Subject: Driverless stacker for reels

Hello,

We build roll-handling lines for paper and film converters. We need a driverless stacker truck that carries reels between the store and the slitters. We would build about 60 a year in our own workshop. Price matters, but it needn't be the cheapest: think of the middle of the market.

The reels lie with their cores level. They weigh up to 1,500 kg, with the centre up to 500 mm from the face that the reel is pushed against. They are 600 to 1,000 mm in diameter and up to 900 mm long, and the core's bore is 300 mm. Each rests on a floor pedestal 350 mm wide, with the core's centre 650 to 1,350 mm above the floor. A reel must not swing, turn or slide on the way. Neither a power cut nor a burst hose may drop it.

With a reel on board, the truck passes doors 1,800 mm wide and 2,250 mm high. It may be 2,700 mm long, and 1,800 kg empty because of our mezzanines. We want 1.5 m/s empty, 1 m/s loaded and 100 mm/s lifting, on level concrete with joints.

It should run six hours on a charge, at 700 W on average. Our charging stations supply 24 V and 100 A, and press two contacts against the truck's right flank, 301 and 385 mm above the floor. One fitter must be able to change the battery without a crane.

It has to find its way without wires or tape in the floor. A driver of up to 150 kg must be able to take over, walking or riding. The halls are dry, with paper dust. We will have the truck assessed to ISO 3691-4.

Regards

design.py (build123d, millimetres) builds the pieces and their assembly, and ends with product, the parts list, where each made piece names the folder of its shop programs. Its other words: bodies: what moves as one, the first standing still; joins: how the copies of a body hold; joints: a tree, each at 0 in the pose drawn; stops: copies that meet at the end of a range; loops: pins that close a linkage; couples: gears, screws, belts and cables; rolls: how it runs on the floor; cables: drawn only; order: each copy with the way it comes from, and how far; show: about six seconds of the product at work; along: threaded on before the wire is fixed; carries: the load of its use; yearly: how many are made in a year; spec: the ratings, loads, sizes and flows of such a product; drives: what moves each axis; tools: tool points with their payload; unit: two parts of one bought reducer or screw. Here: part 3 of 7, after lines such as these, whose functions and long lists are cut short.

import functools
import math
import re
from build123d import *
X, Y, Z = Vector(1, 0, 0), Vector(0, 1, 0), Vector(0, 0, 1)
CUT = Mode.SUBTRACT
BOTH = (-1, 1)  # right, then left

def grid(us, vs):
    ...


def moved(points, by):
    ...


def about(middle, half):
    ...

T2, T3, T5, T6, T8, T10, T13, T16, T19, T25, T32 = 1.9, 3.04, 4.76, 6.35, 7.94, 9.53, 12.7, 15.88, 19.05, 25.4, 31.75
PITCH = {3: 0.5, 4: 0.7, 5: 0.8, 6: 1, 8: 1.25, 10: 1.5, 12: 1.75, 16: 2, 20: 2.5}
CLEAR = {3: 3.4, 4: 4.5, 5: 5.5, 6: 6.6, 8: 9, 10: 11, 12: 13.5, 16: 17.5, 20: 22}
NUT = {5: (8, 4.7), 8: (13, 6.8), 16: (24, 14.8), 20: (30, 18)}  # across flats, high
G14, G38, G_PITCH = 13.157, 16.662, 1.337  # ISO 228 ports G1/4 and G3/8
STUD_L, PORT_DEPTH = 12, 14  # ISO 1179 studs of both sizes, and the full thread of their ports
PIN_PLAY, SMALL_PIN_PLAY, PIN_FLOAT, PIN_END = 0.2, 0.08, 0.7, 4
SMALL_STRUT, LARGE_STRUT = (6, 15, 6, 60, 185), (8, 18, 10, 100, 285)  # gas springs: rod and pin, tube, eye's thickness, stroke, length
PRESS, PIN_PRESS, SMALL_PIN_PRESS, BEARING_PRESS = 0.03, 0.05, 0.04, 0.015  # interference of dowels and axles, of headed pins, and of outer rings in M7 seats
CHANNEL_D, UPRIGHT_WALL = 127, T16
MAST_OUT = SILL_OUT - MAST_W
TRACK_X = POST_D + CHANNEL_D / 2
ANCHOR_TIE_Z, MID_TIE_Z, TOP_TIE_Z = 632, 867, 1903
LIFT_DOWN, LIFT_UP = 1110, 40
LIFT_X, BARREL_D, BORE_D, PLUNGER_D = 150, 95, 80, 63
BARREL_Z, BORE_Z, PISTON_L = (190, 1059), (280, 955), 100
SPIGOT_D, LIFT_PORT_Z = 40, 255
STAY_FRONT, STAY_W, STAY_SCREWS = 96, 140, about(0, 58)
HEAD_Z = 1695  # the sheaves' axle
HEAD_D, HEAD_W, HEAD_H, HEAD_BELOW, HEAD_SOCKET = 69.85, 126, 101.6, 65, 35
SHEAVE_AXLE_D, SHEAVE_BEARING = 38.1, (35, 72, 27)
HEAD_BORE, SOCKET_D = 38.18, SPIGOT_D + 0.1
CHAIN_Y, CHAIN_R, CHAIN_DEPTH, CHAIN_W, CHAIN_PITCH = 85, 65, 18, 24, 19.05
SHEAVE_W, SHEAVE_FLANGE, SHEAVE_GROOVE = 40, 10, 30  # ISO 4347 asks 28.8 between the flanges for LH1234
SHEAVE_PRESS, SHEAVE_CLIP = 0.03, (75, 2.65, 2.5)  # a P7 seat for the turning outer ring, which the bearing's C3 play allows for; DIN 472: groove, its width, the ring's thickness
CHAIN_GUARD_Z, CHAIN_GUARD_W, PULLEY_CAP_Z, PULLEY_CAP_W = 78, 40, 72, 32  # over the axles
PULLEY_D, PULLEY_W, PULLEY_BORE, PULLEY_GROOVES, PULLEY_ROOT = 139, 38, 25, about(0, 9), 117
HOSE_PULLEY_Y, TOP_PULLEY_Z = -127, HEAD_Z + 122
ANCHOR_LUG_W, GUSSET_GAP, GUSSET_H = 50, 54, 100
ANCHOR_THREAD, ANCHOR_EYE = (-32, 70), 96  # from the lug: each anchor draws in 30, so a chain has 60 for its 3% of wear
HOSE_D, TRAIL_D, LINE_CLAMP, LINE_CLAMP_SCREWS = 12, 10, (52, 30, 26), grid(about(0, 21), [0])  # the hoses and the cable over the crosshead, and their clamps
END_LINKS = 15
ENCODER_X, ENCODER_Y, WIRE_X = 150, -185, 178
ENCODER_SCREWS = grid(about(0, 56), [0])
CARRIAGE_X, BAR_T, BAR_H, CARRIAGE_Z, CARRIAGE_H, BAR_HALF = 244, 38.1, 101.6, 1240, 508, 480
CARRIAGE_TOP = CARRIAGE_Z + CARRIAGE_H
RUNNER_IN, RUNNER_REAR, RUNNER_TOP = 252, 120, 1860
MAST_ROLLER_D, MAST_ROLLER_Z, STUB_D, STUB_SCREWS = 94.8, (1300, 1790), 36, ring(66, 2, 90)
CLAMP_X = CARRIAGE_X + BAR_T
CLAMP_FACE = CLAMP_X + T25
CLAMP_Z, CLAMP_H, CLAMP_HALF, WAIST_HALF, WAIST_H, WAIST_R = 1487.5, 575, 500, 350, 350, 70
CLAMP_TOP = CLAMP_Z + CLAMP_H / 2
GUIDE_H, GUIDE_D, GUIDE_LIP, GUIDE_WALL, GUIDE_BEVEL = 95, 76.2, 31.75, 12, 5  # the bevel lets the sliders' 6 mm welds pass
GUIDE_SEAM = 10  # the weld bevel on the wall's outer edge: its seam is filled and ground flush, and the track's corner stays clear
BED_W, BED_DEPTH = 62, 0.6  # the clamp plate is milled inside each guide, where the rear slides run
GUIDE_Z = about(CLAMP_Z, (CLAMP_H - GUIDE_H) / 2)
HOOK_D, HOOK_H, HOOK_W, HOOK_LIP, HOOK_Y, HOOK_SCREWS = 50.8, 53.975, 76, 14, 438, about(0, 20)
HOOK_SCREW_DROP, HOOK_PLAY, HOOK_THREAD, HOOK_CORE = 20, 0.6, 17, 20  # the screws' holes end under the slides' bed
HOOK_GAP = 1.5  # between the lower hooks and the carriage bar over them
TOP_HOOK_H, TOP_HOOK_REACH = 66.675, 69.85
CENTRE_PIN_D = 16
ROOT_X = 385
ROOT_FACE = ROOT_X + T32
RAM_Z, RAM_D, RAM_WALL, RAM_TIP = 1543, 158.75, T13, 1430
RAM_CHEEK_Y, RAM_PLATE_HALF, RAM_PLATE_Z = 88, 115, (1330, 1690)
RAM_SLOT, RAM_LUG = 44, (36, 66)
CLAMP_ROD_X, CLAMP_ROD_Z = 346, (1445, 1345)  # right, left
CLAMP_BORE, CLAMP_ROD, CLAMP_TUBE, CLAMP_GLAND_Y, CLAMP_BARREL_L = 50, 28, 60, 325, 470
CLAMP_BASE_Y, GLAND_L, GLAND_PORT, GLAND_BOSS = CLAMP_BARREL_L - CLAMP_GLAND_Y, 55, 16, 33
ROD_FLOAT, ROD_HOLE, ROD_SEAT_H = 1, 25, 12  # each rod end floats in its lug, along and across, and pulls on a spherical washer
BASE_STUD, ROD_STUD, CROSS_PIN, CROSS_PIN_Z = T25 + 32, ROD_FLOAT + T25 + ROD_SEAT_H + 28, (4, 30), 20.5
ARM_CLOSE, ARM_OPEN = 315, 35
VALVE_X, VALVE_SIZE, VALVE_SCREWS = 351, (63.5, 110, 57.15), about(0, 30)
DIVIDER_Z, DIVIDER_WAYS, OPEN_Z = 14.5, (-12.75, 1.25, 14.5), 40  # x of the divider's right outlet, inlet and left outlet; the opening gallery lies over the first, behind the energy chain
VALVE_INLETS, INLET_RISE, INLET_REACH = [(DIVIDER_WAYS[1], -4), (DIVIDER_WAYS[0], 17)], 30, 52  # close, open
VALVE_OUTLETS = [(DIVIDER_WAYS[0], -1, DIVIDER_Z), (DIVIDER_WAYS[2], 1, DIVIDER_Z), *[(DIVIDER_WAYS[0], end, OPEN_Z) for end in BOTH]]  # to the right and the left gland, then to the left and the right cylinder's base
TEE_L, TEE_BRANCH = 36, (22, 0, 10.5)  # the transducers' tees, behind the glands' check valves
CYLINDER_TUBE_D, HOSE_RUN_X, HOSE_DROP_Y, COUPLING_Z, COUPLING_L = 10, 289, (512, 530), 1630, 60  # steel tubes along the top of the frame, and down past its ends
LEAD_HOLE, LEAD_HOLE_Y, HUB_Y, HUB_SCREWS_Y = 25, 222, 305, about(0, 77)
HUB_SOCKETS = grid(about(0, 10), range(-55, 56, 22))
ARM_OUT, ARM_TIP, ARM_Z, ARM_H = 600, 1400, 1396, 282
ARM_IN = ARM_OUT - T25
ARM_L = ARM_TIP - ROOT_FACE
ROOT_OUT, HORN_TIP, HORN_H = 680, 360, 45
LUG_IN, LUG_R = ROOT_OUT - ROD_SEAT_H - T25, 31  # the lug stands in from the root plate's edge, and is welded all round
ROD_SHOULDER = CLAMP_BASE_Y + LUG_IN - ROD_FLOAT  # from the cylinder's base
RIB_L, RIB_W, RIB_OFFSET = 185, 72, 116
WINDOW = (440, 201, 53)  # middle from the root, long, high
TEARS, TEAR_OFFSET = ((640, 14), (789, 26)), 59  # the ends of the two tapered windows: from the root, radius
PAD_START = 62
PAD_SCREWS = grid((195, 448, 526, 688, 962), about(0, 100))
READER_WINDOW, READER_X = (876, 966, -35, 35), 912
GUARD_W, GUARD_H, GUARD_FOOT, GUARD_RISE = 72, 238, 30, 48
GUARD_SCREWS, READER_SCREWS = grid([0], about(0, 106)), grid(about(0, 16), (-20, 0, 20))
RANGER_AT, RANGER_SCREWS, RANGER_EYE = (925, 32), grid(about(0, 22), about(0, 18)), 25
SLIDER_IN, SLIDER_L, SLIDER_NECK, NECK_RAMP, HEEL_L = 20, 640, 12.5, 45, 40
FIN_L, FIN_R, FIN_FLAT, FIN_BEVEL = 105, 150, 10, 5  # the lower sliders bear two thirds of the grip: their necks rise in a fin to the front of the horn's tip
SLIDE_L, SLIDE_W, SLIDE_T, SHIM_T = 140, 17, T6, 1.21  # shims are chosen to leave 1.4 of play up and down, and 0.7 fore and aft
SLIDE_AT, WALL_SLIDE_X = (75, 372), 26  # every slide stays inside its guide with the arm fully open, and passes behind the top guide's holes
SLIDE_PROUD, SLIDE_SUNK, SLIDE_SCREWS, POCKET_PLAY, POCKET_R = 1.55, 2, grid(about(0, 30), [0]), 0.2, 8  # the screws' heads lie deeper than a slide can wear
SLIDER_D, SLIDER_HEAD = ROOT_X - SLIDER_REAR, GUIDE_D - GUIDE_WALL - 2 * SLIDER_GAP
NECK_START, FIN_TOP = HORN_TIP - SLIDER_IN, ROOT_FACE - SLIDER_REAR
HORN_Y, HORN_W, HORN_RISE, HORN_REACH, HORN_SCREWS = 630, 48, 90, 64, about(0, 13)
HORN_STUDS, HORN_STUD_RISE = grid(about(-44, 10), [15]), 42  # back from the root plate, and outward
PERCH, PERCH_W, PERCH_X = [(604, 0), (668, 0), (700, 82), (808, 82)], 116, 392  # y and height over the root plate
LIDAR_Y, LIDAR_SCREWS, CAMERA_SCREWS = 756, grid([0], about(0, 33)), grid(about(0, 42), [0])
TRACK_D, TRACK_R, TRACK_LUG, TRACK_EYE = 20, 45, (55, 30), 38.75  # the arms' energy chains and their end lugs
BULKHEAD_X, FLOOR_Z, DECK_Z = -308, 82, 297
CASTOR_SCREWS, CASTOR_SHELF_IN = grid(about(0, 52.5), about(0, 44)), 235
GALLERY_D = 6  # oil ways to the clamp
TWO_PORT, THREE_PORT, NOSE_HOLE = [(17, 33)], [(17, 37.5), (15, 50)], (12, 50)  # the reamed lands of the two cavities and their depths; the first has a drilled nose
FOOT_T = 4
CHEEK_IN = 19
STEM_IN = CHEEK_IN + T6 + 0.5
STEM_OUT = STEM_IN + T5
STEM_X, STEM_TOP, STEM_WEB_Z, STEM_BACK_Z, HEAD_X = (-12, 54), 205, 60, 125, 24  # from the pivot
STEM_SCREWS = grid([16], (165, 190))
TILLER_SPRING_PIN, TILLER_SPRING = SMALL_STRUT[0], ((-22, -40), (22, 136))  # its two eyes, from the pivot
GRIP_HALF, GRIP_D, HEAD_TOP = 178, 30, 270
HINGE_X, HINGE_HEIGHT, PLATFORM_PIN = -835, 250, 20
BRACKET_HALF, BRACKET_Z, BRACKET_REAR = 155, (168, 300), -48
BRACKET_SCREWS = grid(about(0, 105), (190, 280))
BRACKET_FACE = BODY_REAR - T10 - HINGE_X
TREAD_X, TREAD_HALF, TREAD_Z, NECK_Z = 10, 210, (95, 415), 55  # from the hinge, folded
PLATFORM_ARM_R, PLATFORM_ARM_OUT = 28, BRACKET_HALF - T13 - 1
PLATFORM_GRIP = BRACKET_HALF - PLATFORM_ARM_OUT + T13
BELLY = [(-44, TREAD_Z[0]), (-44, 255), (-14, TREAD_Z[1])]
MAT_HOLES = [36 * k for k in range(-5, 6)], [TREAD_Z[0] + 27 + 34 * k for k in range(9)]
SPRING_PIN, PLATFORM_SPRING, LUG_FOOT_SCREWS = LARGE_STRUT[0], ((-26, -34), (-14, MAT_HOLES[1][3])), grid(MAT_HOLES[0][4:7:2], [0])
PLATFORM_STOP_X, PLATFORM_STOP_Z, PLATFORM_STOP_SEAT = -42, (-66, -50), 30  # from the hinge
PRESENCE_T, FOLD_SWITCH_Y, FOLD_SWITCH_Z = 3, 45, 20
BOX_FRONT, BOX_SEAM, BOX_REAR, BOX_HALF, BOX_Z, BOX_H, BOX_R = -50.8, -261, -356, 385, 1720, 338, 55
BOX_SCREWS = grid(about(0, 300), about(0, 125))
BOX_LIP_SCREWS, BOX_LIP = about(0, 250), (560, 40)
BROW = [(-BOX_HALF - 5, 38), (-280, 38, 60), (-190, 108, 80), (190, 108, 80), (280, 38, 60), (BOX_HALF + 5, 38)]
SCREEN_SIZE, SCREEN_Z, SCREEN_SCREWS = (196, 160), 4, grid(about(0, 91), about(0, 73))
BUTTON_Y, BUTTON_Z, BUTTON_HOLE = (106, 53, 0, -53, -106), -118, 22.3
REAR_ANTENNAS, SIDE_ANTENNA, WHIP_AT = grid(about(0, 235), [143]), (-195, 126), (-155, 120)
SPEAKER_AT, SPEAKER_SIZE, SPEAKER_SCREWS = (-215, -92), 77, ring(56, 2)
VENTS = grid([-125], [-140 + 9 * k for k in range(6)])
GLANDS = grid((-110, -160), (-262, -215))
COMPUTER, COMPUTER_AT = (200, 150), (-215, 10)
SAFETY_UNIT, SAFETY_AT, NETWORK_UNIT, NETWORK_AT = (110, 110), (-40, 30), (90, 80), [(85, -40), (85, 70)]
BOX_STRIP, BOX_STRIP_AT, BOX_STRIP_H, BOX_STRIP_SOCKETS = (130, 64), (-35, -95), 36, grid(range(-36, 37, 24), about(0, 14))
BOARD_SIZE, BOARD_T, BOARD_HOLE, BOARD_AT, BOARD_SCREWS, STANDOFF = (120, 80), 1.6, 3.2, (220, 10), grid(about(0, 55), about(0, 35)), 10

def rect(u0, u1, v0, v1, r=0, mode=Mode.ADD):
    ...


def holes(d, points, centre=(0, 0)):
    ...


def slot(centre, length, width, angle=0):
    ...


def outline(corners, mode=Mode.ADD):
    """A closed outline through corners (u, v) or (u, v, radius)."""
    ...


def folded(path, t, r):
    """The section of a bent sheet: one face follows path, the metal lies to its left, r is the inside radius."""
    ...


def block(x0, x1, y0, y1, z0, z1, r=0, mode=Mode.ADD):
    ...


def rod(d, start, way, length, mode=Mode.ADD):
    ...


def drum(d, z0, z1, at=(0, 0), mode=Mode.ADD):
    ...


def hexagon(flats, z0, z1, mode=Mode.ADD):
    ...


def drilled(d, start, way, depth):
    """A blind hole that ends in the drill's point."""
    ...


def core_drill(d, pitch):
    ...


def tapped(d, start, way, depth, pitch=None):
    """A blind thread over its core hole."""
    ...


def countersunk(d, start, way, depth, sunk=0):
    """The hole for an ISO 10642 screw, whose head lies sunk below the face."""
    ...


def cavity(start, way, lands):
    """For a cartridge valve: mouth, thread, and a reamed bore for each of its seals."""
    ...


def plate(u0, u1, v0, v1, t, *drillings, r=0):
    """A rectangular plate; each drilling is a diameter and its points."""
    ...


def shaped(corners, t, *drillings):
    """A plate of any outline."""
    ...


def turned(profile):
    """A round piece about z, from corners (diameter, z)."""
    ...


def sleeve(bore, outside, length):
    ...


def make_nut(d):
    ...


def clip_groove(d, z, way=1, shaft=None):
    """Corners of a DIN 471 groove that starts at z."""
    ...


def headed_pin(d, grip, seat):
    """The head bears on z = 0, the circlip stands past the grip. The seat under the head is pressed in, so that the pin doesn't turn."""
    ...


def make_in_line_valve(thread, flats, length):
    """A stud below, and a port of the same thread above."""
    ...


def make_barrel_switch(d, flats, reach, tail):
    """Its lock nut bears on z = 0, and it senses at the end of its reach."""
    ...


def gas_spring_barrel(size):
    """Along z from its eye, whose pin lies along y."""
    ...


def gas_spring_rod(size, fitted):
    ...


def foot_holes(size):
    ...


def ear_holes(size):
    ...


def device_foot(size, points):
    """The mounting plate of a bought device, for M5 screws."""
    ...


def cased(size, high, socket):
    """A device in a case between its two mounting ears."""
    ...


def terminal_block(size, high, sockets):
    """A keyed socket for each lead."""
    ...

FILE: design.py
def make_tiller_spring_pin():
    return headed_pin(TILLER_SPRING_PIN, 2 * STEM_OUT, T5)


def make_short_spring_pin():
    return headed_pin(TILLER_SPRING_PIN, 2 * (CHEEK_IN + T6), T6)


EYE_SIDE = SMALL_STRUT[2] / 2 + 0.2


def eye_spacer(wall):
    """It keeps the gas spring's eye in the middle of its pin."""
    return sleeve(TILLER_SPRING_PIN + 0.1, 12, wall - EYE_SIDE - 0.3)


def make_short_eye_spacer():
    return eye_spacer(CHEEK_IN)


def make_long_eye_spacer():
    return eye_spacer(STEM_IN)


def eyes(spring):
    return math.dist(*spring)


def make_tiller_gas_spring_barrel():
    return gas_spring_barrel(SMALL_STRUT)


def make_tiller_gas_spring_rod():
    return gas_spring_rod(SMALL_STRUT, eyes(TILLER_SPRING))

def make_tiller_head():
    """z = 0 is the top of the stem."""
    with BuildPart() as head:
        with BuildSketch(Plane.XZ):
            outline([(-42, 0), (42, 0), (52, 70, 60), (52, 225, 30), (-48, 235, 14), (-40, 150, 80)])
        extrude(amount=38, both=True)
        fillet([e for e in head.edges() if abs(e.tangent_at(0.5).Y) < 0.1 and e.center().Z > 1], 8)
        with BuildSketch(Plane.YZ.offset(-34)):  # the wings that carry the thumb keys
            outline([(-138, 72, 12), (-60, 18, 30), (60, 18, 30), (138, 72, 12), (36, 150), (-36, 150)])
        extrude(amount=46)
        block(-24, 22, -STEM_IN, STEM_IN, STEM_SCREWS[0][1] - 12 - STEM_TOP, 0)
        for x, z in STEM_SCREWS:
            rod(6, (x - HEAD_X, -STEM_IN, z - STEM_TOP), Y, 2 * STEM_IN, CUT)
        for s in BOTH:
            add(grip_loop(s), mode=CUT)
    return head.part


@functools.cache
def grip_loop(s):
    with BuildPart() as loop:
        with BuildLine() as path:
            FilletPolyline((-20, s * 62, 192), (-45, s * GRIP_HALF, 182), (-45, s * GRIP_HALF, 66), (-14, s * 40, 22), radius=48)
        with BuildSketch(Plane(path.line @ 0, z_dir=path.line % 0)):
            Circle(GRIP_D / 2)
        sweep()
    return loop.part


def make_right_grip():
    return grip_loop(-1)


def make_left_grip():
    return grip_loop(1)


def make_travel_switch():
    """One butterfly of the pair, along z from the head's flank."""
    with BuildPart() as butterfly:
        drum(54, 0, 20)
        with BuildSketch():
            SlotOverall(92, 16)
        extrude(amount=19)
    return butterfly.part


def make_collision_switch():
    with BuildPart() as cap:
        with BuildSketch(Plane.XZ):
            outline([(-52, 205), (-52, 262, 26), (44, HEAD_TOP + 6, 44), (56, 205)])
        extrude(amount=30, both=True)
        fillet([e for e in cap.edges() if abs(e.tangent_at(0.5).Y) < 0.1 and e.center().Z > 206], 6)
        add(make_tiller_head(), mode=CUT)
    return cap.part


def make_thumb_key():
    return plate(-9, 9, -16, 16, 6, r=5)


def make_horn_key():
    return plate(-24, 24, -18, 18, 4, r=5)


def make_bracket_back():
    middle = sum(BRACKET_Z) / 2
    return plate(*about(0, BRACKET_HALF), BRACKET_Z[0] - middle, BRACKET_Z[1] - middle, T10, (CLEAR[10], [(y, z - middle) for y, z in BRACKET_SCREWS]))


def make_bracket_backing():
    """Welded inside the skirt; it takes the rider's weight to the deck and the castor shelves"""
    return plate(*about(0, CASTOR_SHELF_IN), BRACKET_Z[0], DECK_Z, T13, (10, BRACKET_SCREWS))


def make_bracket_cheek():
    low, top = (z - HINGE_HEIGHT for z in BRACKET_Z)
    return shaped([(BRACKET_FACE, low), (BRACKET_FACE, top - 8), (BRACKET_REAR, 34, 36), (BRACKET_REAR, low, 30)], T13, (PLATFORM_PIN, [(0, 0)]))


def make_platform_stop():
    """The arms come down on its ends; its middle is cut away for the gas spring."""
    (low, waist), half = PLATFORM_STOP_Z, BRACKET_HALF - T13
    left = [(half, low), (half, -PLATFORM_ARM_R), (half - PLATFORM_STOP_SEAT, -PLATFORM_ARM_R), (half - PLATFORM_STOP_SEAT - 20, waist, 10)]
    return shaped(left + [(-u, *rest) for u, *rest in left[::-1]], T19)


def make_bracket_lug():
    x, z = PLATFORM_SPRING[0]
    rear, base = PLATFORM_STOP_X - x, PLATFORM_STOP_Z[1] - z
    return shaped([(rear, base), (rear + T19, base), (12, -6, 8), (12, 12, 10), (-12, 12, 10)], T8, (SPRING_PIN, [(0, 0)]))


FOLD_SWITCH_X = TREAD_X - T5 / 2


def make_switch_lug():
    """It holds the platform switch under the edge of the folded tread"""
    return shaped([(BRACKET_FACE - FOLD_SWITCH_X, -13), (BRACKET_FACE - FOLD_SWITCH_X, 13), (-13, 13, 8), (-13, -13, 8)], T6, (12, [(0, 0)]))


def make_platform_arm():
    """About the hinge. Its nose meets the bracket when folded, its back lies on the stop when down."""
    r, under = PLATFORM_ARM_R, TREAD_X - T5
    corners = [(-r, -r, r - 0.5), (r, -r, r - 0.5), (r, 24), (BRACKET_FACE, 32), (BRACKET_FACE, 46), (under, 46), (under, 380), (-10, 380), (-r, 240)]
    return shaped(corners, T13, (PLATFORM_PIN, [(0, 0)]))


def make_platform_tread():
    low, tip = TREAD_Z
    neck = PLATFORM_ARM_OUT
    return shaped([(-neck, NECK_Z), (neck, NECK_Z), (neck + 20, low), (TREAD_HALF, low), (TREAD_HALF, tip), (-TREAD_HALF, tip), (-TREAD_HALF, low), (-neck - 20, low)], T5, (CLEAR[6], moved(LUG_FOOT_SCREWS, (0, PLATFORM_SPRING[1][1]))))


def mat(t, points):
    return plate(*about(0, TREAD_HALF - 6), TREAD_Z[0] + 6, TREAD_Z[1] - 6, t, (16, points), r=10)


def make_platform_mat():
    return mat(T6, grid(*MAT_HOLES))


def make_presence_mat():
    return mat(PRESENCE_T, moved(LUG_FOOT_SCREWS, (0, PLATFORM_SPRING[1][1])))


BELLY_PATH = [*BELLY, (TREAD_X - T5, TREAD_Z[1])]


def make_platform_belly():
    with BuildPart() as belly:
        with BuildSketch():
            folded(BELLY_PATH[::-1], T3, 3)
        extrude(amount=TREAD_HALF - T3, both=True)
    return belly.part


def make_platform_side():
    return shaped([(TREAD_X - T5, TREAD_Z[0]), *BELLY[:2], (*BELLY[2], 6), BELLY_PATH[-1]], T3)


def make_lug_foot():
    """Two screws in holes of the mat hold it, so that the gas spring can be changed"""
    return plate(-48, 48, -20, 20, T6, (6, LUG_FOOT_SCREWS), r=4)


def make_tread_lug():
    base = TREAD_X - T5 - T6 - PLATFORM_SPRING[1][0]
    return shaped([(base, -16), (base, 16), (-11, 10, 8), (-11, -10, 8)], T8, (SPRING_PIN, [(0, 0)]))


def make_platform_pin():
    return headed_pin(PLATFORM_PIN, PLATFORM_GRIP, T13)


LUG_GRIP = LARGE_STRUT[2] + 1 + 2 * T8


def make_platform_spring_pin():
    return headed_pin(SPRING_PIN, LUG_GRIP, T8)


def make_platform_gas_spring_barrel():
    return gas_spring_barrel(LARGE_STRUT)


def make_platform_gas_spring_rod():
    return gas_spring_rod(LARGE_STRUT, eyes(PLATFORM_SPRING))


# ---------------------------------------------------------------- lift

HEAD_LOW = HEAD_Z - HEAD_BELOW
STAY_Z = MID_TIE_Z


def make_lift_cylinder_barrel():
    low, top = BARREL_Z
    with BuildPart() as barrel:
        add(turned([(0, low - 18), (SPIGOT_D - 2, low - 18), (SPIGOT_D, low - 17), (SPIGOT_D, low), (BARREL_D, low), (BARREL_D, BORE_Z[0] - 4), (BARREL_D + 4, BORE_Z[0]), (BARREL_D, BORE_Z[0] + 4), (BARREL_D, top, 2), (PLUNGER_D + 0.1, top), (PLUNGER_D + 0.1, BORE_Z[1]), (BORE_D, BORE_Z[1]), (BORE_D, BORE_Z[0]), (0, BORE_Z[0])]))
        block(STAY_FRONT - LIFT_X, STAY_FRONT - LIFT_X + 10, *about(0, STAY_W / 2), *about(STAY_Z, 20))
        rod(28, (0, -40, LIFT_PORT_Z), -Y, 14)
        rod(G38, (0, -54, LIFT_PORT_Z), Y, PORT_DEPTH, CUT)
        rod(8, (0, -54, LIFT_PORT_Z), Y, 58, CUT)
        drum(8, LIFT_PORT_Z, BORE_Z[0], mode=CUT)
        for y in STAY_SCREWS:
            rod(CLEAR[8], (STAY_FRONT - LIFT_X, y, STAY_Z), X, 10, CUT)
    return barrel.part


def make_lift_cylinder_rod():
    low = BORE_Z[0] + LIFT_DOWN / 2
    end = HEAD_LOW + HEAD_SOCKET - 2
    return turned([(0, low), (BORE_D - 0.1, low), (BORE_D - 0.1, low + PISTON_L), (PLUNGER_D, low + PISTON_L), (PLUNGER_D, HEAD_LOW), (SPIGOT_D, HEAD_LOW), (SPIGOT_D, end - 1), (SPIGOT_D - 2, end), (0, end)])


def make_burst_valve():
    with BuildPart() as valve:
        drum(G38, -STUD_L, 0)
        hexagon(22, 0, 34)
        drum(14, 34, 48)
        drum(6, -STUD_L, 48, mode=CUT)
    return valve.part


def make_crosshead():
    """About the sheaves' axle."""
    with BuildPart() as head:
        block(*about(0, HEAD_D / 2), *about(0, HEAD_W / 2), -HEAD_BELOW, HEAD_H - HEAD_BELOW)
        rod(HEAD_BORE, (0, -HEAD_W / 2, 0), Y, HEAD_W, CUT)
        drum(SOCKET_D, -HEAD_BELOW, HEAD_SOCKET - HEAD_BELOW, mode=CUT)
        for z in (0, 17 - HEAD_BELOW):
            rod(8, (-HEAD_D / 2, 0, z), X, HEAD_D / 2, CUT)
    return head.part


def make_pulley_cheek():
    low = HEAD_Z + HEAD_H - HEAD_BELOW - TOP_PULLEY_Z
    return shaped([(-32, low), (32, low), (32, -40), (58, 0), (30, PULLEY_CAP_Z, 16), (-30, PULLEY_CAP_Z, 16), (-58, 0), (-32, -40)], T16, (PULLEY_BORE, [(0, 0)]))


SHEAVE_IN, SHEAVE_OUT = about(CHAIN_Y, SHEAVE_BEARING[2] / 2)
PULLEY_IN, PULLEY_OUT = about(-HOSE_PULLEY_Y, PULLEY_W / 2 + 0.2)


def make_sheave_axle():
    """Along z, which points to the right."""
    d, small = SHEAVE_BEARING[0], PULLEY_BORE - PIN_PLAY
    left, right = -SHEAVE_OUT - 6, PULLEY_OUT + 5
    return turned([(0, left), (d - 1.6, left), (d, left + 0.8), *clip_groove(d, -SHEAVE_OUT, -1), (d, -SHEAVE_IN), (SHEAVE_AXLE_D, -SHEAVE_IN), (SHEAVE_AXLE_D, SHEAVE_IN), (d, SHEAVE_IN), *clip_groove(d, SHEAVE_OUT), (d, PULLEY_IN - 0.8), (d - 1.6, PULLEY_IN), (small, PULLEY_IN), *clip_groove(PULLEY_BORE, PULLEY_OUT, shaft=small), (small, right - 0.6), (small - 1.2, right), (0, right)])


def make_chain_sheave():
    """Its bearing lies between a shoulder and a circlip."""
    seat, wide, (clip, slit, _) = SHEAVE_BEARING[1] - SHEAVE_PRESS, SHEAVE_BEARING[2], SHEAVE_CLIP
    tread, half, groove = 2 * CHAIN_R - CHAIN_DEPTH, SHEAVE_W / 2, SHEAVE_GROOVE / 2
    rim, bore = tread + 2 * SHEAVE_FLANGE, [(seat - 8, half), (seat - 8, wide / 2), (seat, wide / 2), (seat, -wide / 2), (clip, -wide / 2), (clip, -wide / 2 - slit), (seat, -wide / 2 - slit), (seat, 0.5 - half)]
    return turned([(seat + 1, -half), (rim - 2, -half), (rim, 1 - half), (rim, -groove), (tread, -groove), (tread, groove), (rim, groove), (rim, half - 1), (rim - 2, half), *bore])


def make_sheave_circlip():
    groove, _, thick = SHEAVE_CLIP
    with BuildPart() as clip:
        with BuildSketch():
            Circle(groove / 2)
            holes(groove - 10, [(0, -1.4)])
            with Locations((0, 3.2 - groove / 2)):
                RectangleRounded(26, 9, 2)
            Circle(groove / 2, mode=Mode.INTERSECT)
            rect(-6, 6, -groove, 0, mode=CUT)
            holes(3, grid(about(0, 9.5), [5.4 - groove / 2]))
        extrude(amount=thick)
    return clip.part


def make_hose_pulley():
    half, bore = PULLEY_W / 2, PULLEY_BORE + 0.1
    grooves = [corner for z in PULLEY_GROOVES for corner in ((PULLEY_D, z - 7.5), (PULLEY_ROOT, z - 7.5), (PULLEY_ROOT, z + 7.5), (PULLEY_D, z + 7.5))]
    return turned([(bore, -half), (PULLEY_D, -half), *grooves, (PULLEY_D, half), (bore, half)])


PULLEY_GRIP = PULLEY_W + 1 + 2 * T16


def make_pulley_pin():
    return headed_pin(PULLEY_BORE, PULLEY_GRIP, T16)


def make_chain_guard():
    """Over a sheave and the hose pulley, too close for a slack chain or hose to climb out"""
    return plate(*about(0, CHAIN_GUARD_W / 2), PULLEY_GRIP / 2, PULLEY_OUT, T8)


def make_pulley_cap():
    return plate(*about(0, PULLEY_CAP_W / 2), *about(0, PULLEY_GRIP / 2 - 5), T5)


def make_chain_anchor():
    """z = 0 is the underside of its lug."""
    eye = ANCHOR_EYE
    with BuildPart() as anchor:
        drum(16, *ANCHOR_THREAD)
        block(-10, 10, *about(0, CHAIN_W / 2), ANCHOR_THREAD[1], eye - 11)
        block(-9, 9, -4, 4, eye - 11, eye)
        rod(CHAIN_DEPTH, (0, -4, eye), Y, 8)
        rod(8, (0, -4, eye), Y, 8, CUT)
    return anchor.part


def make_chain_end():
    """The straight end length of a leaf chain, up from its anchor pin: outer and inner leaves in turn."""
    leaves = CHAIN_W / 2 - 4.1
    with BuildPart() as chain:
        for first, layers in ((0, (-CHAIN_W / 2, 4.1)), (1, (-4.1, 4.1 - leaves))):
            with BuildSketch(*[Plane.XZ.offset(y) for y in layers]):
                with Locations(*[(0, (k + 0.5) * CHAIN_PITCH) for k in range(first, END_LINKS, 2)]):
                    SlotOverall(CHAIN_PITCH + CHAIN_DEPTH - 1, CHAIN_DEPTH - 1, rotation=90)
        extrude(amount=leaves)
        with BuildSketch(Plane.XZ):
            with Locations(*[(0, k * CHAIN_PITCH) for k in range(END_LINKS + 1)]):
                Circle(4)
        extrude(amount=CHAIN_W / 2 + 1, both=True)
    return chain.part


def make_height_encoder():
    with BuildPart() as encoder:
        add(plate(-64, 64, -18, 18, FOOT_T, (CLEAR[6], ENCODER_SCREWS), r=4))
        with BuildSketch(Plane.XZ):
            outline([(-45, FOOT_T), (45, FOOT_T), (45, 112, 5), (14, 112, 5), (-45, 78, 12)])
        extrude(amount=18, both=True)
        drum(12, 112, 122, (WIRE_X - ENCODER_X, 0))
        rod(40, (-5, -18, 48), -Y, 22)
    return encoder.part


# ---------------------------------------------------------------- carriage

RUNNER_OUT = RUNNER_IN + T25
BAR_Z = (CARRIAGE_Z + BAR_H / 2, CARRIAGE_TOP - BAR_H / 2)


def make_carriage_runner():
    """About the rollers' track, at the carriage's foot."""
    rear, front, top = RUNNER_REAR - TRACK_X, CARRIAGE_X - TRACK_X, RUNNER_TOP - CARRIAGE_Z
    stubs = [(0, z - CARRIAGE_Z) for z in MAST_ROLLER_Z]
    corners = [(rear, 0, 15), (front, 0), (front, top - 25, 10), (front - 25, top, 10), (rear, top, 15)]
    return shaped(corners, T25, (STUB_D + 0.5, stubs), (CLEAR[12], [(u, z + v) for _, z in stubs for u, v in STUB_SCREWS]))


def carriage_bar():
    with BuildPart() as bar:
        with BuildSketch():
            Rectangle(BAR_H, BAR_T)
        extrude(amount=BAR_HALF, both=True)
    return bar.part


def make_lower_bar():
    return carriage_bar()


def make_upper_bar():
    with BuildPart() as bar:
        add(carriage_bar())
        drilled(CENTRE_PIN_D - 0.5, (BAR_H / 2, 0, 0), -X, 24)
        rod(CENTRE_PIN_D - PRESS, (BAR_H / 2, 0, 0), -X, 24, CUT)
    return bar.part


def make_carriage_end():
    return plate(0, BAR_T, 0, CARRIAGE_H, T19)


def make_front_anchor_lug():
    front = CARRIAGE_X - LIFT_X - CHAIN_R
    return shaped([(front, -ANCHOR_LUG_W / 2), (front, ANCHOR_LUG_W / 2), (-26, ANCHOR_LUG_W / 2, 12), (-26, -ANCHOR_LUG_W / 2, 12)], T25, (CLEAR[16], [(0, 0)]))


def make_wire_lug():
    return shaped([(CARRIAGE_X - WIRE_X, -12), (CARRIAGE_X - WIRE_X, 12), (-14, 12, 8), (-14, -12, 8)], T13, (5, [(0, 0)]))


def make_roller_stub():
    """Along z from the runner's outer face; the side roller stands out of its end."""
    reach = MAST_OUT - UPRIGHT_WALL - 0.2 - RUNNER_OUT
    with BuildPart() as stub:
        add(turned([(0, -18), (STUB_D - 2, -18), (STUB_D, -17), (STUB_D, 0), (86, 0), (86, 16), (56, 16), (56, 44), (62, 44), (62, 47), (0, 47)]))
        rod(30, (-9, 0, reach - 15), X, 18)
        for point in STUB_SCREWS:
            drum(12, 0, 16, point, CUT)
    return stub.part


def make_mast_roller():
    return turned([(56.1, 16.5), (MAST_ROLLER_D, 16.5, 2), (MAST_ROLLER_D, 46, 2), (62.4, 46), (62.4, 43.8), (56.1, 43.8)])


# ---------------------------------------------------------------- clamp frame


def make_clamp_plate():
    """Its two beds are left bare and greased."""
    high, waist = CLAMP_H / 2, WAIST_H / 2
    left = [(CLAMP_HALF, -high), (CLAMP_HALF, -waist), (WAIST_HALF, -waist + 30, WAIST_R), (WAIST_HALF, waist - 30, WAIST_R), (CLAMP_HALF, waist), (CLAMP_HALF, high)]
    screws = [(s * HOOK_Y + u, CARRIAGE_Z - HOOK_SCREW_DROP - CLAMP_Z) for s in BOTH for u in HOOK_SCREWS]
    with BuildPart() as frame:
        with BuildSketch():
            outline(left + [(-u, *rest) for u, *rest in left[::-1]])
            holes(LEAD_HOLE, grid((-LEAD_HOLE_Y, 0, LEAD_HOLE_Y), [RAM_Z - CLAMP_Z]))
        extrude(amount=T25)
        for z in GUIDE_Z:
            block(-CLAMP_HALF, CLAMP_HALF, *about(z - CLAMP_Z, BED_W / 2), T25 - BED_DEPTH, T25, mode=CUT)
        for point in screws:
            drum(12, 0, HOOK_THREAD, point, CUT)
            drilled(core_drill(12, PITCH[12]), (*point, 0), Z, HOOK_CORE)
    return frame.part


def guide(*drillings):
    """An angle whose heel lies on the z axis: the long leg reaches back to the clamp plate. Its two inner faces are milled, left bare and greased."""
    with BuildPart() as angle:
        with BuildSketch():
            outline([(0, 0), (GUIDE_D - GUIDE_SEAM, 0), (GUIDE_D, GUIDE_SEAM), (GUIDE_D, GUIDE_WALL), (GUIDE_WALL, GUIDE_WALL), (GUIDE_WALL, GUIDE_LIP), (GUIDE_BEVEL, GUIDE_LIP), (0, GUIDE_LIP - GUIDE_BEVEL)])
        extrude(amount=CLAMP_HALF, both=True)
        for d, places in drillings:
            for z in places:
                rod(d, (CLAMP_FACE + GUIDE_D - VALVE_X, 0, z), Y, GUIDE_WALL, CUT)
    return angle.part


def make_guide():
    return guide()


def make_top_guide():
    return guide((8, VALVE_SCREWS), (4, [v - HUB_Y for v in HUB_SCREWS_Y]))


def make_top_hook():
    """u runs back from the clamp plate, v up from the carriage bar. The lip reaches behind the bar; the tongue lies on the clamp plate and the top guide, and is welded along three sides."""
    rise, top = CLAMP_TOP - CARRIAGE_TOP, TOP_HOOK_H - HOOK_LIP
    with BuildPart() as claw:
        with BuildSketch():
            rect(-TOP_HOOK_REACH, HOOK_D, -HOOK_LIP, top)
            rect(-TOP_HOOK_REACH, BAR_T + HOOK_PLAY, -HOOK_LIP, 0, mode=CUT)
            rect(-TOP_HOOK_REACH, 0, 0, rise, mode=CUT)
        extrude(amount=HOOK_W / 2, both=True)
        for u, _ in LINE_CLAMP_SCREWS:
            tapped(5, (CLAMP_X - HOSE_RUN_X + u, top, 0), -Y, 12)
    return claw.part


def make_lower_hook():
    """u runs back from the clamp plate, v down from the carriage bar."""
    with BuildPart() as claw:
        with BuildSketch():
            rect(0, HOOK_D, -HOOK_LIP, HOOK_H - HOOK_LIP)
            rect(0, BAR_T + HOOK_PLAY, -HOOK_LIP, HOOK_GAP, mode=CUT)
        extrude(amount=HOOK_W / 2, both=True)
        for z in HOOK_SCREWS:
            rod(CLEAR[12], (0, HOOK_SCREW_DROP, z), X, HOOK_D, CUT)
    return claw.part


def make_centre_lug():
    return shaped([(BAR_T / 2, -30), (BAR_T / 2, 30), (-22, 30, 12), (-22, -30, 12)], T16, (CENTRE_PIN_D + 2, [(0, 0)]))


def make_ram_cheek():
    low, top = GUIDE_Z[0] + GUIDE_H / 2 + 1 - CLAMP_Z, GUIDE_Z[1] - GUIDE_H / 2 - 1 - CLAMP_Z
    return plate(0, ROOT_X - CLAMP_FACE, low, top, T16, (CLAMP_TUBE + 2, [(CLAMP_ROD_X - CLAMP_FACE, z - CLAMP_Z) for z in CLAMP_ROD_Z]))


def make_ram_plate():
    return plate(*about(0, RAM_PLATE_HALF), *[z - RAM_Z for z in RAM_PLATE_Z], T32, (50, [(0, 0)]), r=14)


RAM_END = RAM_TIP - T19
RAM_SENSOR_Z = 22


def make_ram():
    with BuildPart() as tube:
        with BuildSketch():
            Circle(RAM_D / 2)
            Circle(RAM_D / 2 - RAM_WALL, mode=CUT)
        extrude(amount=RAM_END - ROOT_FACE)
    return tube.part


def make_ram_cap():
    with BuildPart() as cap:
        with BuildSketch():
            Circle(RAM_D / 2)
            rect(*about(0, RAM_SLOT / 2), -18, RAM_D, 10, CUT)
        extrude(amount=T19)
    return cap.part


def make_ram_plug():
    with BuildPart() as plug:
        with BuildSketch():
            Circle(RAM_D / 2 - RAM_WALL - 0.3)
            holes(12, [(0, RAM_SENSOR_Z)])
        extrude(amount=T10)
    return plug.part


def make_ram_lug():
    """A lip on each side of the cap's slot, which keeps the core from sliding off."""
    long, high = RAM_LUG
    return shaped([(0, 0), (long - T19, 0), (long - T19, high), (-T19, high), (-T19, high - 22), (0, high - 22)], T19)


def make_ram_tip_sensor():
    return make_barrel_switch(12, 17, 45, 12)


def make_cylinder_anchor():
    """About the cylinder's axis."""
    back = CLAMP_FACE - CLAMP_ROD_X
    return shaped([(back, -36), (32, -32, 26), (32, 32, 26), (back, 36)], T25, (CLEAR[20], [(0, 0)]))


def make_clamp_cylinder_barrel():
    """Along z from its base; a stud holds it."""
    gland = CLAMP_BARREL_L - GLAND_L
    with BuildPart() as barrel:
        add(turned([(0, -BASE_STUD), (20, -BASE_STUD), (20, 0), (CLAMP_TUBE, 0, 2), (CLAMP_TUBE, CLAMP_BARREL_L, 2), (CLAMP_ROD + 0.1, CLAMP_BARREL_L), (CLAMP_ROD + 0.1, gland), (CLAMP_BORE, gland), (CLAMP_BORE, 25), (0, 25)]))
        drum(8, -BASE_STUD, 25, mode=CUT)  # oil enters through the stud and beside the gland
        drum(G14, -BASE_STUD, PORT_DEPTH - BASE_STUD, mode=CUT)
        rod(22, (GLAND_BOSS, 0, gland + GLAND_PORT), -X, 8)
        rod(G14, (GLAND_BOSS, 0, gland + GLAND_PORT), -X, PORT_DEPTH, CUT)
        drum(4, gland, gland + GLAND_PORT, (GLAND_BOSS - PORT_DEPTH, 0), CUT)
    return barrel.part


def make_clamp_cylinder_rod():
    low, end = 25 + ARM_CLOSE, ROD_SHOULDER + ROD_STUD
    piston = CLAMP_BARREL_L - GLAND_L - 25 - ARM_CLOSE - ARM_OPEN
    with BuildPart() as piston_rod:
        add(turned([(0, low), (CLAMP_BORE - 0.1, low), (CLAMP_BORE - 0.1, low + piston), (CLAMP_ROD, low + piston), (CLAMP_ROD, ROD_SHOULDER), (20, ROD_SHOULDER), (20, end), (0, end)]))
        rod(CROSS_PIN[0], (0, -10, CLAMP_BASE_Y + ROOT_OUT + CROSS_PIN_Z), Y, 20, CUT)
    return piston_rod.part


def make_spherical_washer():
    """DIN 6319 for M20, from the nut's face down: a ball washer, form C, in its conical seat, form G."""
    ball_r, ball_centre, seat_top = 27, 18, 8 - ROD_SEAT_H
    with BuildPart() as washer:
        drum(36, -ROD_SEAT_H, 0)
        with Locations((0, 0, ball_centre)):
            Sphere(ball_r, mode=Mode.INTERSECT)
        drum(21, -ROD_SEAT_H, 0, mode=CUT)
        add(turned([(23.2, -ROD_SEAT_H), (50, -ROD_SEAT_H), (50, seat_top), (23.2, seat_top)]))
    return washer.part


def make_cross_pin():
    (d, long), wall = CROSS_PIN, 0.8
    with BuildPart() as pin:
        add(turned([(d - 2 * wall, -long), (d - wall, -long), (d, 0.75 - long), (d, -0.75), (d - wall, 0), (d - 2 * wall, 0)]))
        block(-0.24, 0.24, -d, 0, -long, 0, mode=CUT)
    return pin.part


def make_gauge_tee():
    """Its branch points to +x."""
    with BuildPart() as tee:
        add(make_in_line_valve(G14, 19, TEE_L))
        rod(18, TEE_BRANCH, -X, PORT_DEPTH + 2)
        rod(G14, TEE_BRANCH, -X, PORT_DEPTH, CUT)
        rod(5, TEE_BRANCH, -X, TEE_BRANCH[0], CUT)
    return tee.part


def make_slotted_nut():
    flats, high = NUT[20]
    with BuildPart() as nut:
        add(make_nut(20))
        drum(28, high, high + 5)
        drum(20, 0, high + 5, mode=CUT)
        with PolarLocations(0, 3, 30, 180), Locations((0, 0, high + 3)):
            Box(40, 4.5, 6, mode=CUT)
    return nut.part


def make_clamp_manifold():
    """The closing oil passes the flow divider, which sends half of it to each end; the opening gallery runs through."""
    wide, long, high = VALVE_SIZE
    with BuildPart() as manifold:
        with BuildSketch():
            Rectangle(wide, long)
            holes(CLEAR[8], grid([0], VALVE_SCREWS))
        extrude(amount=high)
        cavity((-wide / 2, 0, DIVIDER_Z), X, THREE_PORT)
        for x, end, z in VALVE_OUTLETS:
            tapped(G14, (x, end * long / 2, z), Y * -end, PORT_DEPTH, G_PITCH)
            drilled(GALLERY_D, (x, end * long / 2, z), Y * -end, long / 2)
        for point in VALVE_INLETS:
            tapped(G14, (*point, high), -Z, PORT_DEPTH, G_PITCH)
        drilled(GALLERY_D, (*VALVE_INLETS[0], high), -Z, high - DIVIDER_Z)
    return manifold.part


def make_inlet_elbow():
    """The stud turns in it; its mouth points to -x."""
    with BuildPart() as elbow:
        drum(G14, -STUD_L, 0)
        hexagon(19, 0, 12)
        with BuildLine() as path:
            FilletPolyline((0, 0, 12), (0, 0, INLET_RISE), (22 - INLET_REACH, 0, INLET_RISE), radius=14)
        with BuildSketch(Plane.XY.offset(12)):
            Circle(5.5)
        sweep()
        rod(17, (22 - INLET_REACH, 0, INLET_RISE), -X, 22)
    return elbow.part


def make_sensor_hub():
    with BuildPart() as hub:
        add(plate(-20, 20, *about(0, HUB_SCREWS_Y[1] + 7), FOOT_T, (CLEAR[4], grid([0], HUB_SCREWS_Y)), r=5))
        block(-20, 20, *about(0, HUB_SCREWS_Y[1] - 7), FOOT_T, 18, 4)
        for point in HUB_SOCKETS:
            drum(12, 18, 26, point)
    return hub.part


def make_pressure_transducer():
    with BuildPart() as transducer:
        drum(G14, -STUD_L, 0)
        hexagon(19, 0, 8)
        drum(19, 8, 40)
        drum(12, 40, 52)
    return transducer.part


# ---------------------------------------------------------------- arms: u runs forward from the root plate, v up from the arm's middle


def make_root_plate():
    high = CLAMP_H / 2 - 2
    inner, neck = ARM_IN - 14, GUIDE_Z[1] - CLAMP_Z - HORN_H / 2 + 6
    upper = [(inner, neck - 50, 30), (inner - 50, neck, 40), (HORN_TIP + 110, neck, 40), (HORN_TIP + 100, neck - 6), (HORN_TIP, neck - 6), (HORN_TIP, neck + HORN_H - 6), (inner - 70, neck + HORN_H - 6, 20), (inner - 40, high, 20), (ROOT_OUT, high)]
    with BuildPart() as root:
        with BuildSketch():
            outline(upper + [(u, -v, *r) for u, v, *r in upper[::-1]])
        extrude(amount=T32)
        for s in BOTH:
            for u in HORN_SCREWS:
                tapped(6, (HORN_Y + u, s * high, T32 - 11), Y * -s, 16)
    return root.part


def arm_blank():
    (near, small), (far, large) = TEARS
    lean = (large - small) / (far - near)
    with BuildPart() as arm:
        with BuildSketch():
            outline([(0, -ARM_H / 2), (ARM_L, -ARM_H / 2, 8), (ARM_L, ARM_H / 2, 8), (0, ARM_H / 2)])
            slot((WINDOW[0], 0), *WINDOW[1:])
            for v in about(0, TEAR_OFFSET):
                holes(2 * small, [(near, v)])
                holes(2 * large, [(far, v)])
                outline([(u - r * lean, v + s * r * math.sqrt(1 - lean**2)) for (u, r), s in zip(TEARS + TEARS[::-1], (1, 1, -1, -1))], CUT)
            holes(5, PAD_SCREWS)
        extrude(amount=T25)
    return arm.part


def make_right_arm():
    with BuildPart() as arm:
        add(arm_blank())
        with BuildSketch():
            rect(*READER_WINDOW, 8)
        extrude(amount=T25, mode=CUT)
        for u, v in GUARD_SCREWS:
            drum(6, 0, T25, (READER_X + u, v), CUT)
    return arm.part


def make_left_arm():
    with BuildPart() as arm:
        add(arm_blank())
        drum(RANGER_EYE, 0, T25, RANGER_AT, CUT)
        for u, v in RANGER_SCREWS:
            drum(5, 0, T25, (RANGER_AT[0] + u, RANGER_AT[1] + v), CUT)
    return arm.part


def pad_outline(left):
    rect(PAD_START, ARM_L - 4, *about(0, ARM_H / 2 - 2), 6)
    if left:
        holes(RANGER_EYE, [RANGER_AT])
    else:
        rect(*READER_WINDOW, 8, CUT)

def pad_plate(left):
    """Its face toward the load is z = 0 on the right arm and z = T5 on the left."""
    with BuildPart() as backing:
        with BuildSketch():
            pad_outline(left)
        extrude(amount=T5)
        for point in PAD_SCREWS:
            countersunk(5, (*point, T5 * left), -Z if left else Z, T5)
    return backing.part


def pad_rubber(left):
    with BuildPart() as rubber:
        with BuildSketch():
            pad_outline(left)
            holes(12.5, PAD_SCREWS)
        extrude(amount=T6)
    return rubber.part


def make_right_pad_plate():
    return pad_plate(False)


def make_left_pad_plate():
    return pad_plate(True)


def make_right_jaw_pad():
    return pad_rubber(False)


def make_left_jaw_pad():
    return pad_rubber(True)


def make_arm_rib():
    return shaped([(0, 0), (RIB_L, 0), (RIB_L, 10), (14, RIB_W), (0, RIB_W)], T13)


def make_rod_lug():
    front = ROOT_X - CLAMP_ROD_X
    return shaped([(front, -LUG_R), (front, LUG_R), (-LUG_R, LUG_R, LUG_R - 1), (-LUG_R, -LUG_R, LUG_R - 1)], T25, (ROD_HOLE, [(0, 0)]))


def slide_seats(hand):
    """The floors of a slider's pockets, toward the clamp plate, the guide's wall and its lip, at two places along it. The first two take a shim."""
    deep = SLIDE_T - SLIDE_PROUD
    floors = [((deep + SHIM_T - BED_DEPTH, hand * T32 / 2), -X), ((WALL_SLIDE_X, hand * (T32 - deep - SHIM_T)), Y * hand), ((SLIDER_HEAD - deep, hand * (T32 - 0.25 - SLIDE_W / 2)), X)]
    return [Plane((*point, z), x_dir=Z, z_dir=way) for point, way in floors for z in SLIDE_AT]


def slider_outline(hand):
    """u runs forward from its back, v outward from its inner end. The neck reaches through the guide's mouth to the root plate."""
    ramp = [(SLIDER_HEAD, NECK_START - NECK_RAMP, 40)] if hand > 0 else [(SLIDER_HEAD, NECK_START - FIN_L, FIN_R), (FIN_TOP, NECK_START - FIN_FLAT), (FIN_TOP, NECK_START)]
    return [(0, 0), (SLIDER_HEAD, 0), *ramp, (SLIDER_D, NECK_START), (SLIDER_D, SLIDER_L), (0, SLIDER_L)]


def slider(hand):
    """Along z from its inner end; the guide's wall lies on the side of y that hand gives."""
    with BuildPart() as bar:
        with BuildSketch(Plane.XZ):
            outline(slider_outline(hand))
        extrude(amount=-hand * T32)
        block(SLIDER_HEAD, FIN_TOP, hand * SLIDER_NECK, hand * T32, 0, SLIDER_L, mode=CUT)
        for k, seat in enumerate(slide_seats(hand)):
            open_side = SLIDE_W * (k > 3)  # the lip's pockets run out at the wall's side
            with BuildSketch(seat):
                with Locations((0, -hand * open_side / 2)):
                    RectangleRounded(SLIDE_L + 2 * POCKET_PLAY, SLIDE_W + POCKET_PLAY + open_side, POCKET_R)
            extrude(amount=SLIDE_T + SHIM_T, mode=CUT)
            for point in SLIDE_SCREWS:
                tapped(4, seat.from_local_coords(point), -seat.z_dir, 10)
    return bar.part


def make_upper_slider():
    return slider(1)


def make_lower_slider():
    """The fin's end is bevelled from both sides for its weld."""
    with BuildPart() as bar:
        add(slider(-1))
        with BuildSketch(Plane.YZ.offset(SLIDER_D)):
            for y, inward in ((0, -FIN_BEVEL), (-SLIDER_NECK, FIN_BEVEL)):
                outline([(y, NECK_START), (y + inward, NECK_START), (y, NECK_START - FIN_BEVEL)])
        extrude(amount=T32, mode=CUT)
    return bar.part


def make_slider_heel():
    """It fills the other track at the slider's outer end."""
    return plate(0, SLIDER_HEAD, *about(0, HEEL_L / 2), T19)


def make_slide():
    with BuildPart() as slide:
        with BuildSketch():
            SlotOverall(SLIDE_L, SLIDE_W)
        extrude(amount=SLIDE_T)
        for point in SLIDE_SCREWS:
            countersunk(4, (*point, SLIDE_T), -Z, SLIDE_T, SLIDE_SUNK)
    return slide.part


def make_slide_shim():
    with BuildPart() as shim:
        with BuildSketch():
            SlotOverall(SLIDE_L, SLIDE_W)
            holes(CLEAR[4], SLIDE_SCREWS)
        extrude(amount=SHIM_T)
    return shim.part


def make_energy_chain_lug():
    """A chain ends on it, and the cables pass through a bush in its eye"""
    return plate(0, TRACK_LUG[0], *about(0, TRACK_LUG[1] / 2), T6, (TRACK_D, [(TRACK_EYE, 0)]))


def make_cable_horn():
    """u runs forward from the root plate's back, v up from its top."""
    with BuildPart() as horn:
        with BuildSketch():
            folded([(-HORN_REACH, HORN_RISE), (0, HORN_RISE), (0, 0), (T32, 0)], T3, 3)
        extrude(amount=HORN_W / 2, both=True)
        for z in HORN_SCREWS:
            rod(CLEAR[6], (T32 - 11, 0, z), Y, T3, CUT)
        for u, z in HORN_STUDS:
            rod(5, (u, HORN_RISE, z), Y, T3, CUT)
    return horn.part


def make_scanner_perch():
    """Its section lies in y and height; z runs along the truck. It narrows toward its foot."""
    (_, _), (heel, _), (knee, high), _ = PERCH
    foot = [ROOT_X - PERCH_X, ROOT_FACE - PERCH_X]
    with BuildPart() as perch:
        with BuildSketch():
            folded(PERCH, T6, 7)
        extrude(amount=PERCH_W / 2, both=True)
        with BuildSketch(Plane((heel, 0, 0), x_dir=(knee - heel, high, 0), z_dir=(high, heel - knee, 0))):
            for edge, s in zip(foot, BOTH):
                outline([(-90, edge), (12, edge), (72, s * PERCH_W / 2), (-90, s * PERCH_W / 2)])
        extrude(amount=90, both=True, mode=CUT)
        for u in HORN_SCREWS:
            rod(CLEAR[6], (HORN_Y + u, 0, ROOT_FACE - 11 - PERCH_X), Y, T6, CUT)
        for d, points in ((4, LIDAR_SCREWS), (CLEAR[4], CAMERA_SCREWS)):
            for x, y in points:
                rod(d, (LIDAR_Y + y, high, x), Y, T6, CUT)
    return perch.part


def make_load_scanner():
    with BuildPart() as scanner:
        with BuildSketch():
            SlotOverall(78, 16, rotation=90)
            holes(CLEAR[4], LIDAR_SCREWS)
        extrude(amount=FOOT_T)
        add(turned([(0, 0), (56, 0), (56, 10), (53, 10), (53, 32), (56, 32), (56, 42, 2), (0, 42)]))
    return scanner.part


def make_load_camera():
    """It hangs under the perch and looks forward."""
    with BuildPart() as camera:
        block(-54, 52, -26, 26, -40, 0, 6)
        for y in about(0, 13):
            rod(18, (52, y, -20), X, 8)
        rod(12, (-54, 0, -20), -X, 14)
        for point in CAMERA_SCREWS:
            drum(4, -10, 0, point, CUT)
    return camera.part


def make_reader_guard():
    """Its section lies in height and away from the arm; z runs along the arm."""
    top, knee = GUARD_H / 2, GUARD_H / 2 - GUARD_FOOT
    with BuildPart() as guard:
        with BuildSketch():
            folded([(-top, 0), (-knee, 0), (-knee, GUARD_RISE), (knee, GUARD_RISE), (knee, 0), (top, 0)], T3, 3)
        extrude(amount=GUARD_W / 2, both=True)
        with BuildSketch(Plane.XZ):
            with Locations(*[(v, u) for u, v in GUARD_SCREWS]):
                SlotOverall(40, CLEAR[6], rotation=90)
            with Locations(*[(v, u) for u, v in READER_SCREWS]):
                Circle(CLEAR[4] / 2)
            rect(-70, -36, -22, 22, 2)
        extrude(amount=GUARD_RISE + T3, both=True, mode=CUT)
    return guard.part


def make_code_reader():
    """z = 0 lies against the guard; it looks along +z through the arm."""
    with BuildPart() as reader:
        block(-44, 44, -29, 29, 0, GUARD_RISE - 3, 7)
        block(-22, 38, -22, 22, GUARD_RISE - 3, GUARD_RISE + 14, 7)
        for v in about(0, 9):
            rod(12, (-44, v, 26), -X, 22)
        for point in READER_SCREWS:
            drum(4, 0, 10, point, CUT)
    return reader.part


def make_distance_sensor():
    with BuildPart() as sensor:
        add(plate(-30, 30, -26, 26, FOOT_T, (CLEAR[5], RANGER_SCREWS), r=5))
        block(-15, 15, -26, 26, FOOT_T, 26, 4)
        drum(RANGER_EYE - 4, -T25, 0)
        rod(13, (0, -26, 14), -Y, 14)
    return sensor.part


def make_cable_tie():
    """On its adhesive base; the cables run along x."""
    with BuildPart() as tie:
        block(-9, 9, -8.7, 8.7, 0, 2, 2)
        with BuildSketch(Plane.YZ):
            rect(-8.6, 8.6, 0.5, 11.4, 3)
            rect(-7.6, 7.6, 2, 10.4, 2, CUT)
        extrude(amount=2.4, both=True)
    return tie.part


# ---------------------------------------------------------------- control box: heights from its middle

BOX_IN = BOX_HALF - T2
BOX_TOP = BOX_H / 2


def make_box_body():
    with BuildPart() as body:
        with BuildSketch(Plane.XY.offset(-BOX_TOP)):
            folded([(BOX_SEAM, -BOX_HALF), (BOX_FRONT, -BOX_HALF), (BOX_FRONT, BOX_HALF), (BOX_SEAM, BOX_HALF)], T2, 2)
        extrude(amount=BOX_H)
        with BuildSketch(Plane.XZ):
            with Locations(*VENTS):
                SlotOverall(52, 4.5)
            with Locations(SIDE_ANTENNA):
                Circle(CLEAR[8] / 2)
        extrude(amount=BOX_HALF, both=True, mode=CUT)
        with BuildSketch(Plane.XZ.offset(BOX_IN)):  # right side
            with Locations(WHIP_AT):
                Circle(CLEAR[8] / 2)
            with Locations(SPEAKER_AT):
                Circle(6)
                with Locations(*SPEAKER_SCREWS):
                    Circle(CLEAR[4] / 2)
        extrude(amount=T2, mode=CUT)
        for y, z in BOX_SCREWS:
            rod(CLEAR[6], (BOX_FRONT, y, z), -X, T2, CUT)
    return body.part


def box_panel(*drillings):
    return shaped([(BOX_SEAM, -BOX_IN), (BOX_FRONT - T2, -BOX_IN, 2), (BOX_FRONT - T2, BOX_IN, 2), (BOX_SEAM, BOX_IN)], T2, *drillings)


def make_box_roof():
    return box_panel()


def make_box_floor():
    return box_panel((20, GLANDS))


COVER_FRONT = BOX_SEAM - 1.5
COVER_SCREWS = grid([BOX_SEAM - 12], BOX_LIP_SCREWS)


def make_box_lip():
    return plate(*about(BOX_SEAM, BOX_LIP[1] / 2), *about(0, BOX_LIP[0] / 2), T5, (5, COVER_SCREWS), r=3)


def cover_path(out=0):
    return [(COVER_FRONT, BOX_HALF + out), (BOX_REAR - out, BOX_HALF + out), (BOX_REAR - out, -BOX_HALF - out), (COVER_FRONT, -BOX_HALF - out)]


def make_box_cover():
    with BuildPart() as cover:
        with BuildSketch(Plane.XY.offset(-BOX_TOP)):
            folded(cover_path(), T2, BOX_R - T2)
        extrude(amount=BOX_H)
        with BuildSketch(Plane.YZ.offset(BOX_REAR)):
            rect(*about(0, SCREEN_SIZE[0] / 2 - 14), *about(SCREEN_Z, SCREEN_SIZE[1] / 2 - 14), 2)
            for d, points in ((CLEAR[4], [(u, SCREEN_Z + v) for u, v in SCREEN_SCREWS]), (BUTTON_HOLE, grid(BUTTON_Y, [BUTTON_Z])), (CLEAR[8], REAR_ANTENNAS)):
                with Locations(*points):
                    Circle(d / 2)
        extrude(amount=T2, mode=CUT)
    return cover.part


def make_cover_brow():
    with BuildPart() as brow:
        with BuildSketch(Plane.XY.offset(BROW[0][1])):
            folded(cover_path(T2), T2, BOX_R)
        extrude(amount=BOX_TOP - BROW[0][1])
        with BuildSketch(Plane.YZ.offset(BOX_REAR)):
            outline([*BROW, (BROW[-1][0], 0), (BROW[0][0], 0)])
            with Locations(*REAR_ANTENNAS):
                Circle(8)
        extrude(amount=-T2, mode=CUT)
    return brow.part


def make_cover_end():
    return shaped([(COVER_FRONT, BOX_IN), (BOX_REAR + T2, BOX_IN, BOX_R - T2), (BOX_REAR + T2, -BOX_IN, BOX_R - T2), (COVER_FRONT, -BOX_IN)], T2, (CLEAR[5], COVER_SCREWS))


BOX_DEVICE_SCREWS = moved(foot_holes(COMPUTER), COMPUTER_AT) + moved(ear_holes(SAFETY_UNIT), SAFETY_AT) + moved(ear_holes(BOX_STRIP), BOX_STRIP_AT) + [point for place in NETWORK_AT for point in moved(ear_holes(NETWORK_UNIT), place)]


def make_box_chassis_plate():
    return plate(-330, 330, -140, 140, T5, (CLEAR[6], BOX_SCREWS), (5, BOX_DEVICE_SCREWS), (3, moved(BOARD_SCREWS, BOARD_AT)), r=6)


def make_box_spacer():
    return sleeve(CLEAR[6], 18, 12)


def make_navigation_computer():
    wide, high = COMPUTER
    with BuildPart() as computer:
        device_foot(COMPUTER, foot_holes(COMPUTER))
        block(-wide / 2 + 14, wide / 2 - 14, *about(0, high / 2), FOOT_T, 52, 3)
        for k in range(-5, 6):
            block(*about(15 * k, 2), *about(0, high / 2), 52, 66)
        for u in (-60, -20, 20, 60):
            rod(13, (u, -high / 2, 28), -Y, 12)
    return computer.part


def make_safety_controller():
    return cased(SAFETY_UNIT, 70, 60)


def make_network_switch():
    return cased(NETWORK_UNIT, 32, 50)


def make_radio():
    return cased(NETWORK_UNIT, 40, 40)


def make_terminal_strip():
    return terminal_block(BOX_STRIP, BOX_STRIP_H, BOX_STRIP_SOCKETS)


def make_valve_board():
    return plate(*about(0, BOARD_SIZE[0] / 2), *about(0, BOARD_SIZE[1] / 2), BOARD_T, (BOARD_HOLE, BOARD_SCREWS))


def make_board_standoff():
    with BuildPart() as standoff:
        hexagon(5.5, 0, STANDOFF)
        drum(3, -6, 0)
        drum(3, STANDOFF - 7, STANDOFF, mode=CUT)
    return standoff.part


def make_touch_screen():
    wide, high = SCREEN_SIZE
    with BuildPart() as screen:
        block(*about(0, wide / 2), *about(0, high / 2), 0, 9, 5)
        block(*about(0, wide / 2 - 15), *about(0, high / 2 - 15), -38, 0, 2)
        block(*about(0, wide / 2 - 18), *about(0, high / 2 - 18), 7, 9, mode=CUT)
        for point in SCREEN_SCREWS:
            drum(4, 0, 7.5, point, CUT)
    return screen.part


def make_screen_glass():
    return plate(*about(0, SCREEN_SIZE[0] / 2 - 19.5), *about(0, SCREEN_SIZE[1] / 2 - 19.5), 1.5)


def make_button_collar():
    return sleeve(BUTTON_HOLE, 44, 1)


def panel_switch(head):
    """For a 22.3 hole; z = 0 lies on its collar."""
    return turned([(0, -14), (22, -14), (22, 0), (29.5, 0), *head])


def make_key_switch():
    with BuildPart() as switch:
        add(panel_switch([(29.5, 10), (24, 18), (0, 18)]))
        block(-1.2, 1.2, -11, 11, 18, 42)
    return switch.part


def make_selector_switch():
    with BuildPart() as switch:
        add(panel_switch([(29.5, 10), (24, 13), (0, 13)]))
        block(-4, 4, -12, 12, 13, 27, 3)
    return switch.part
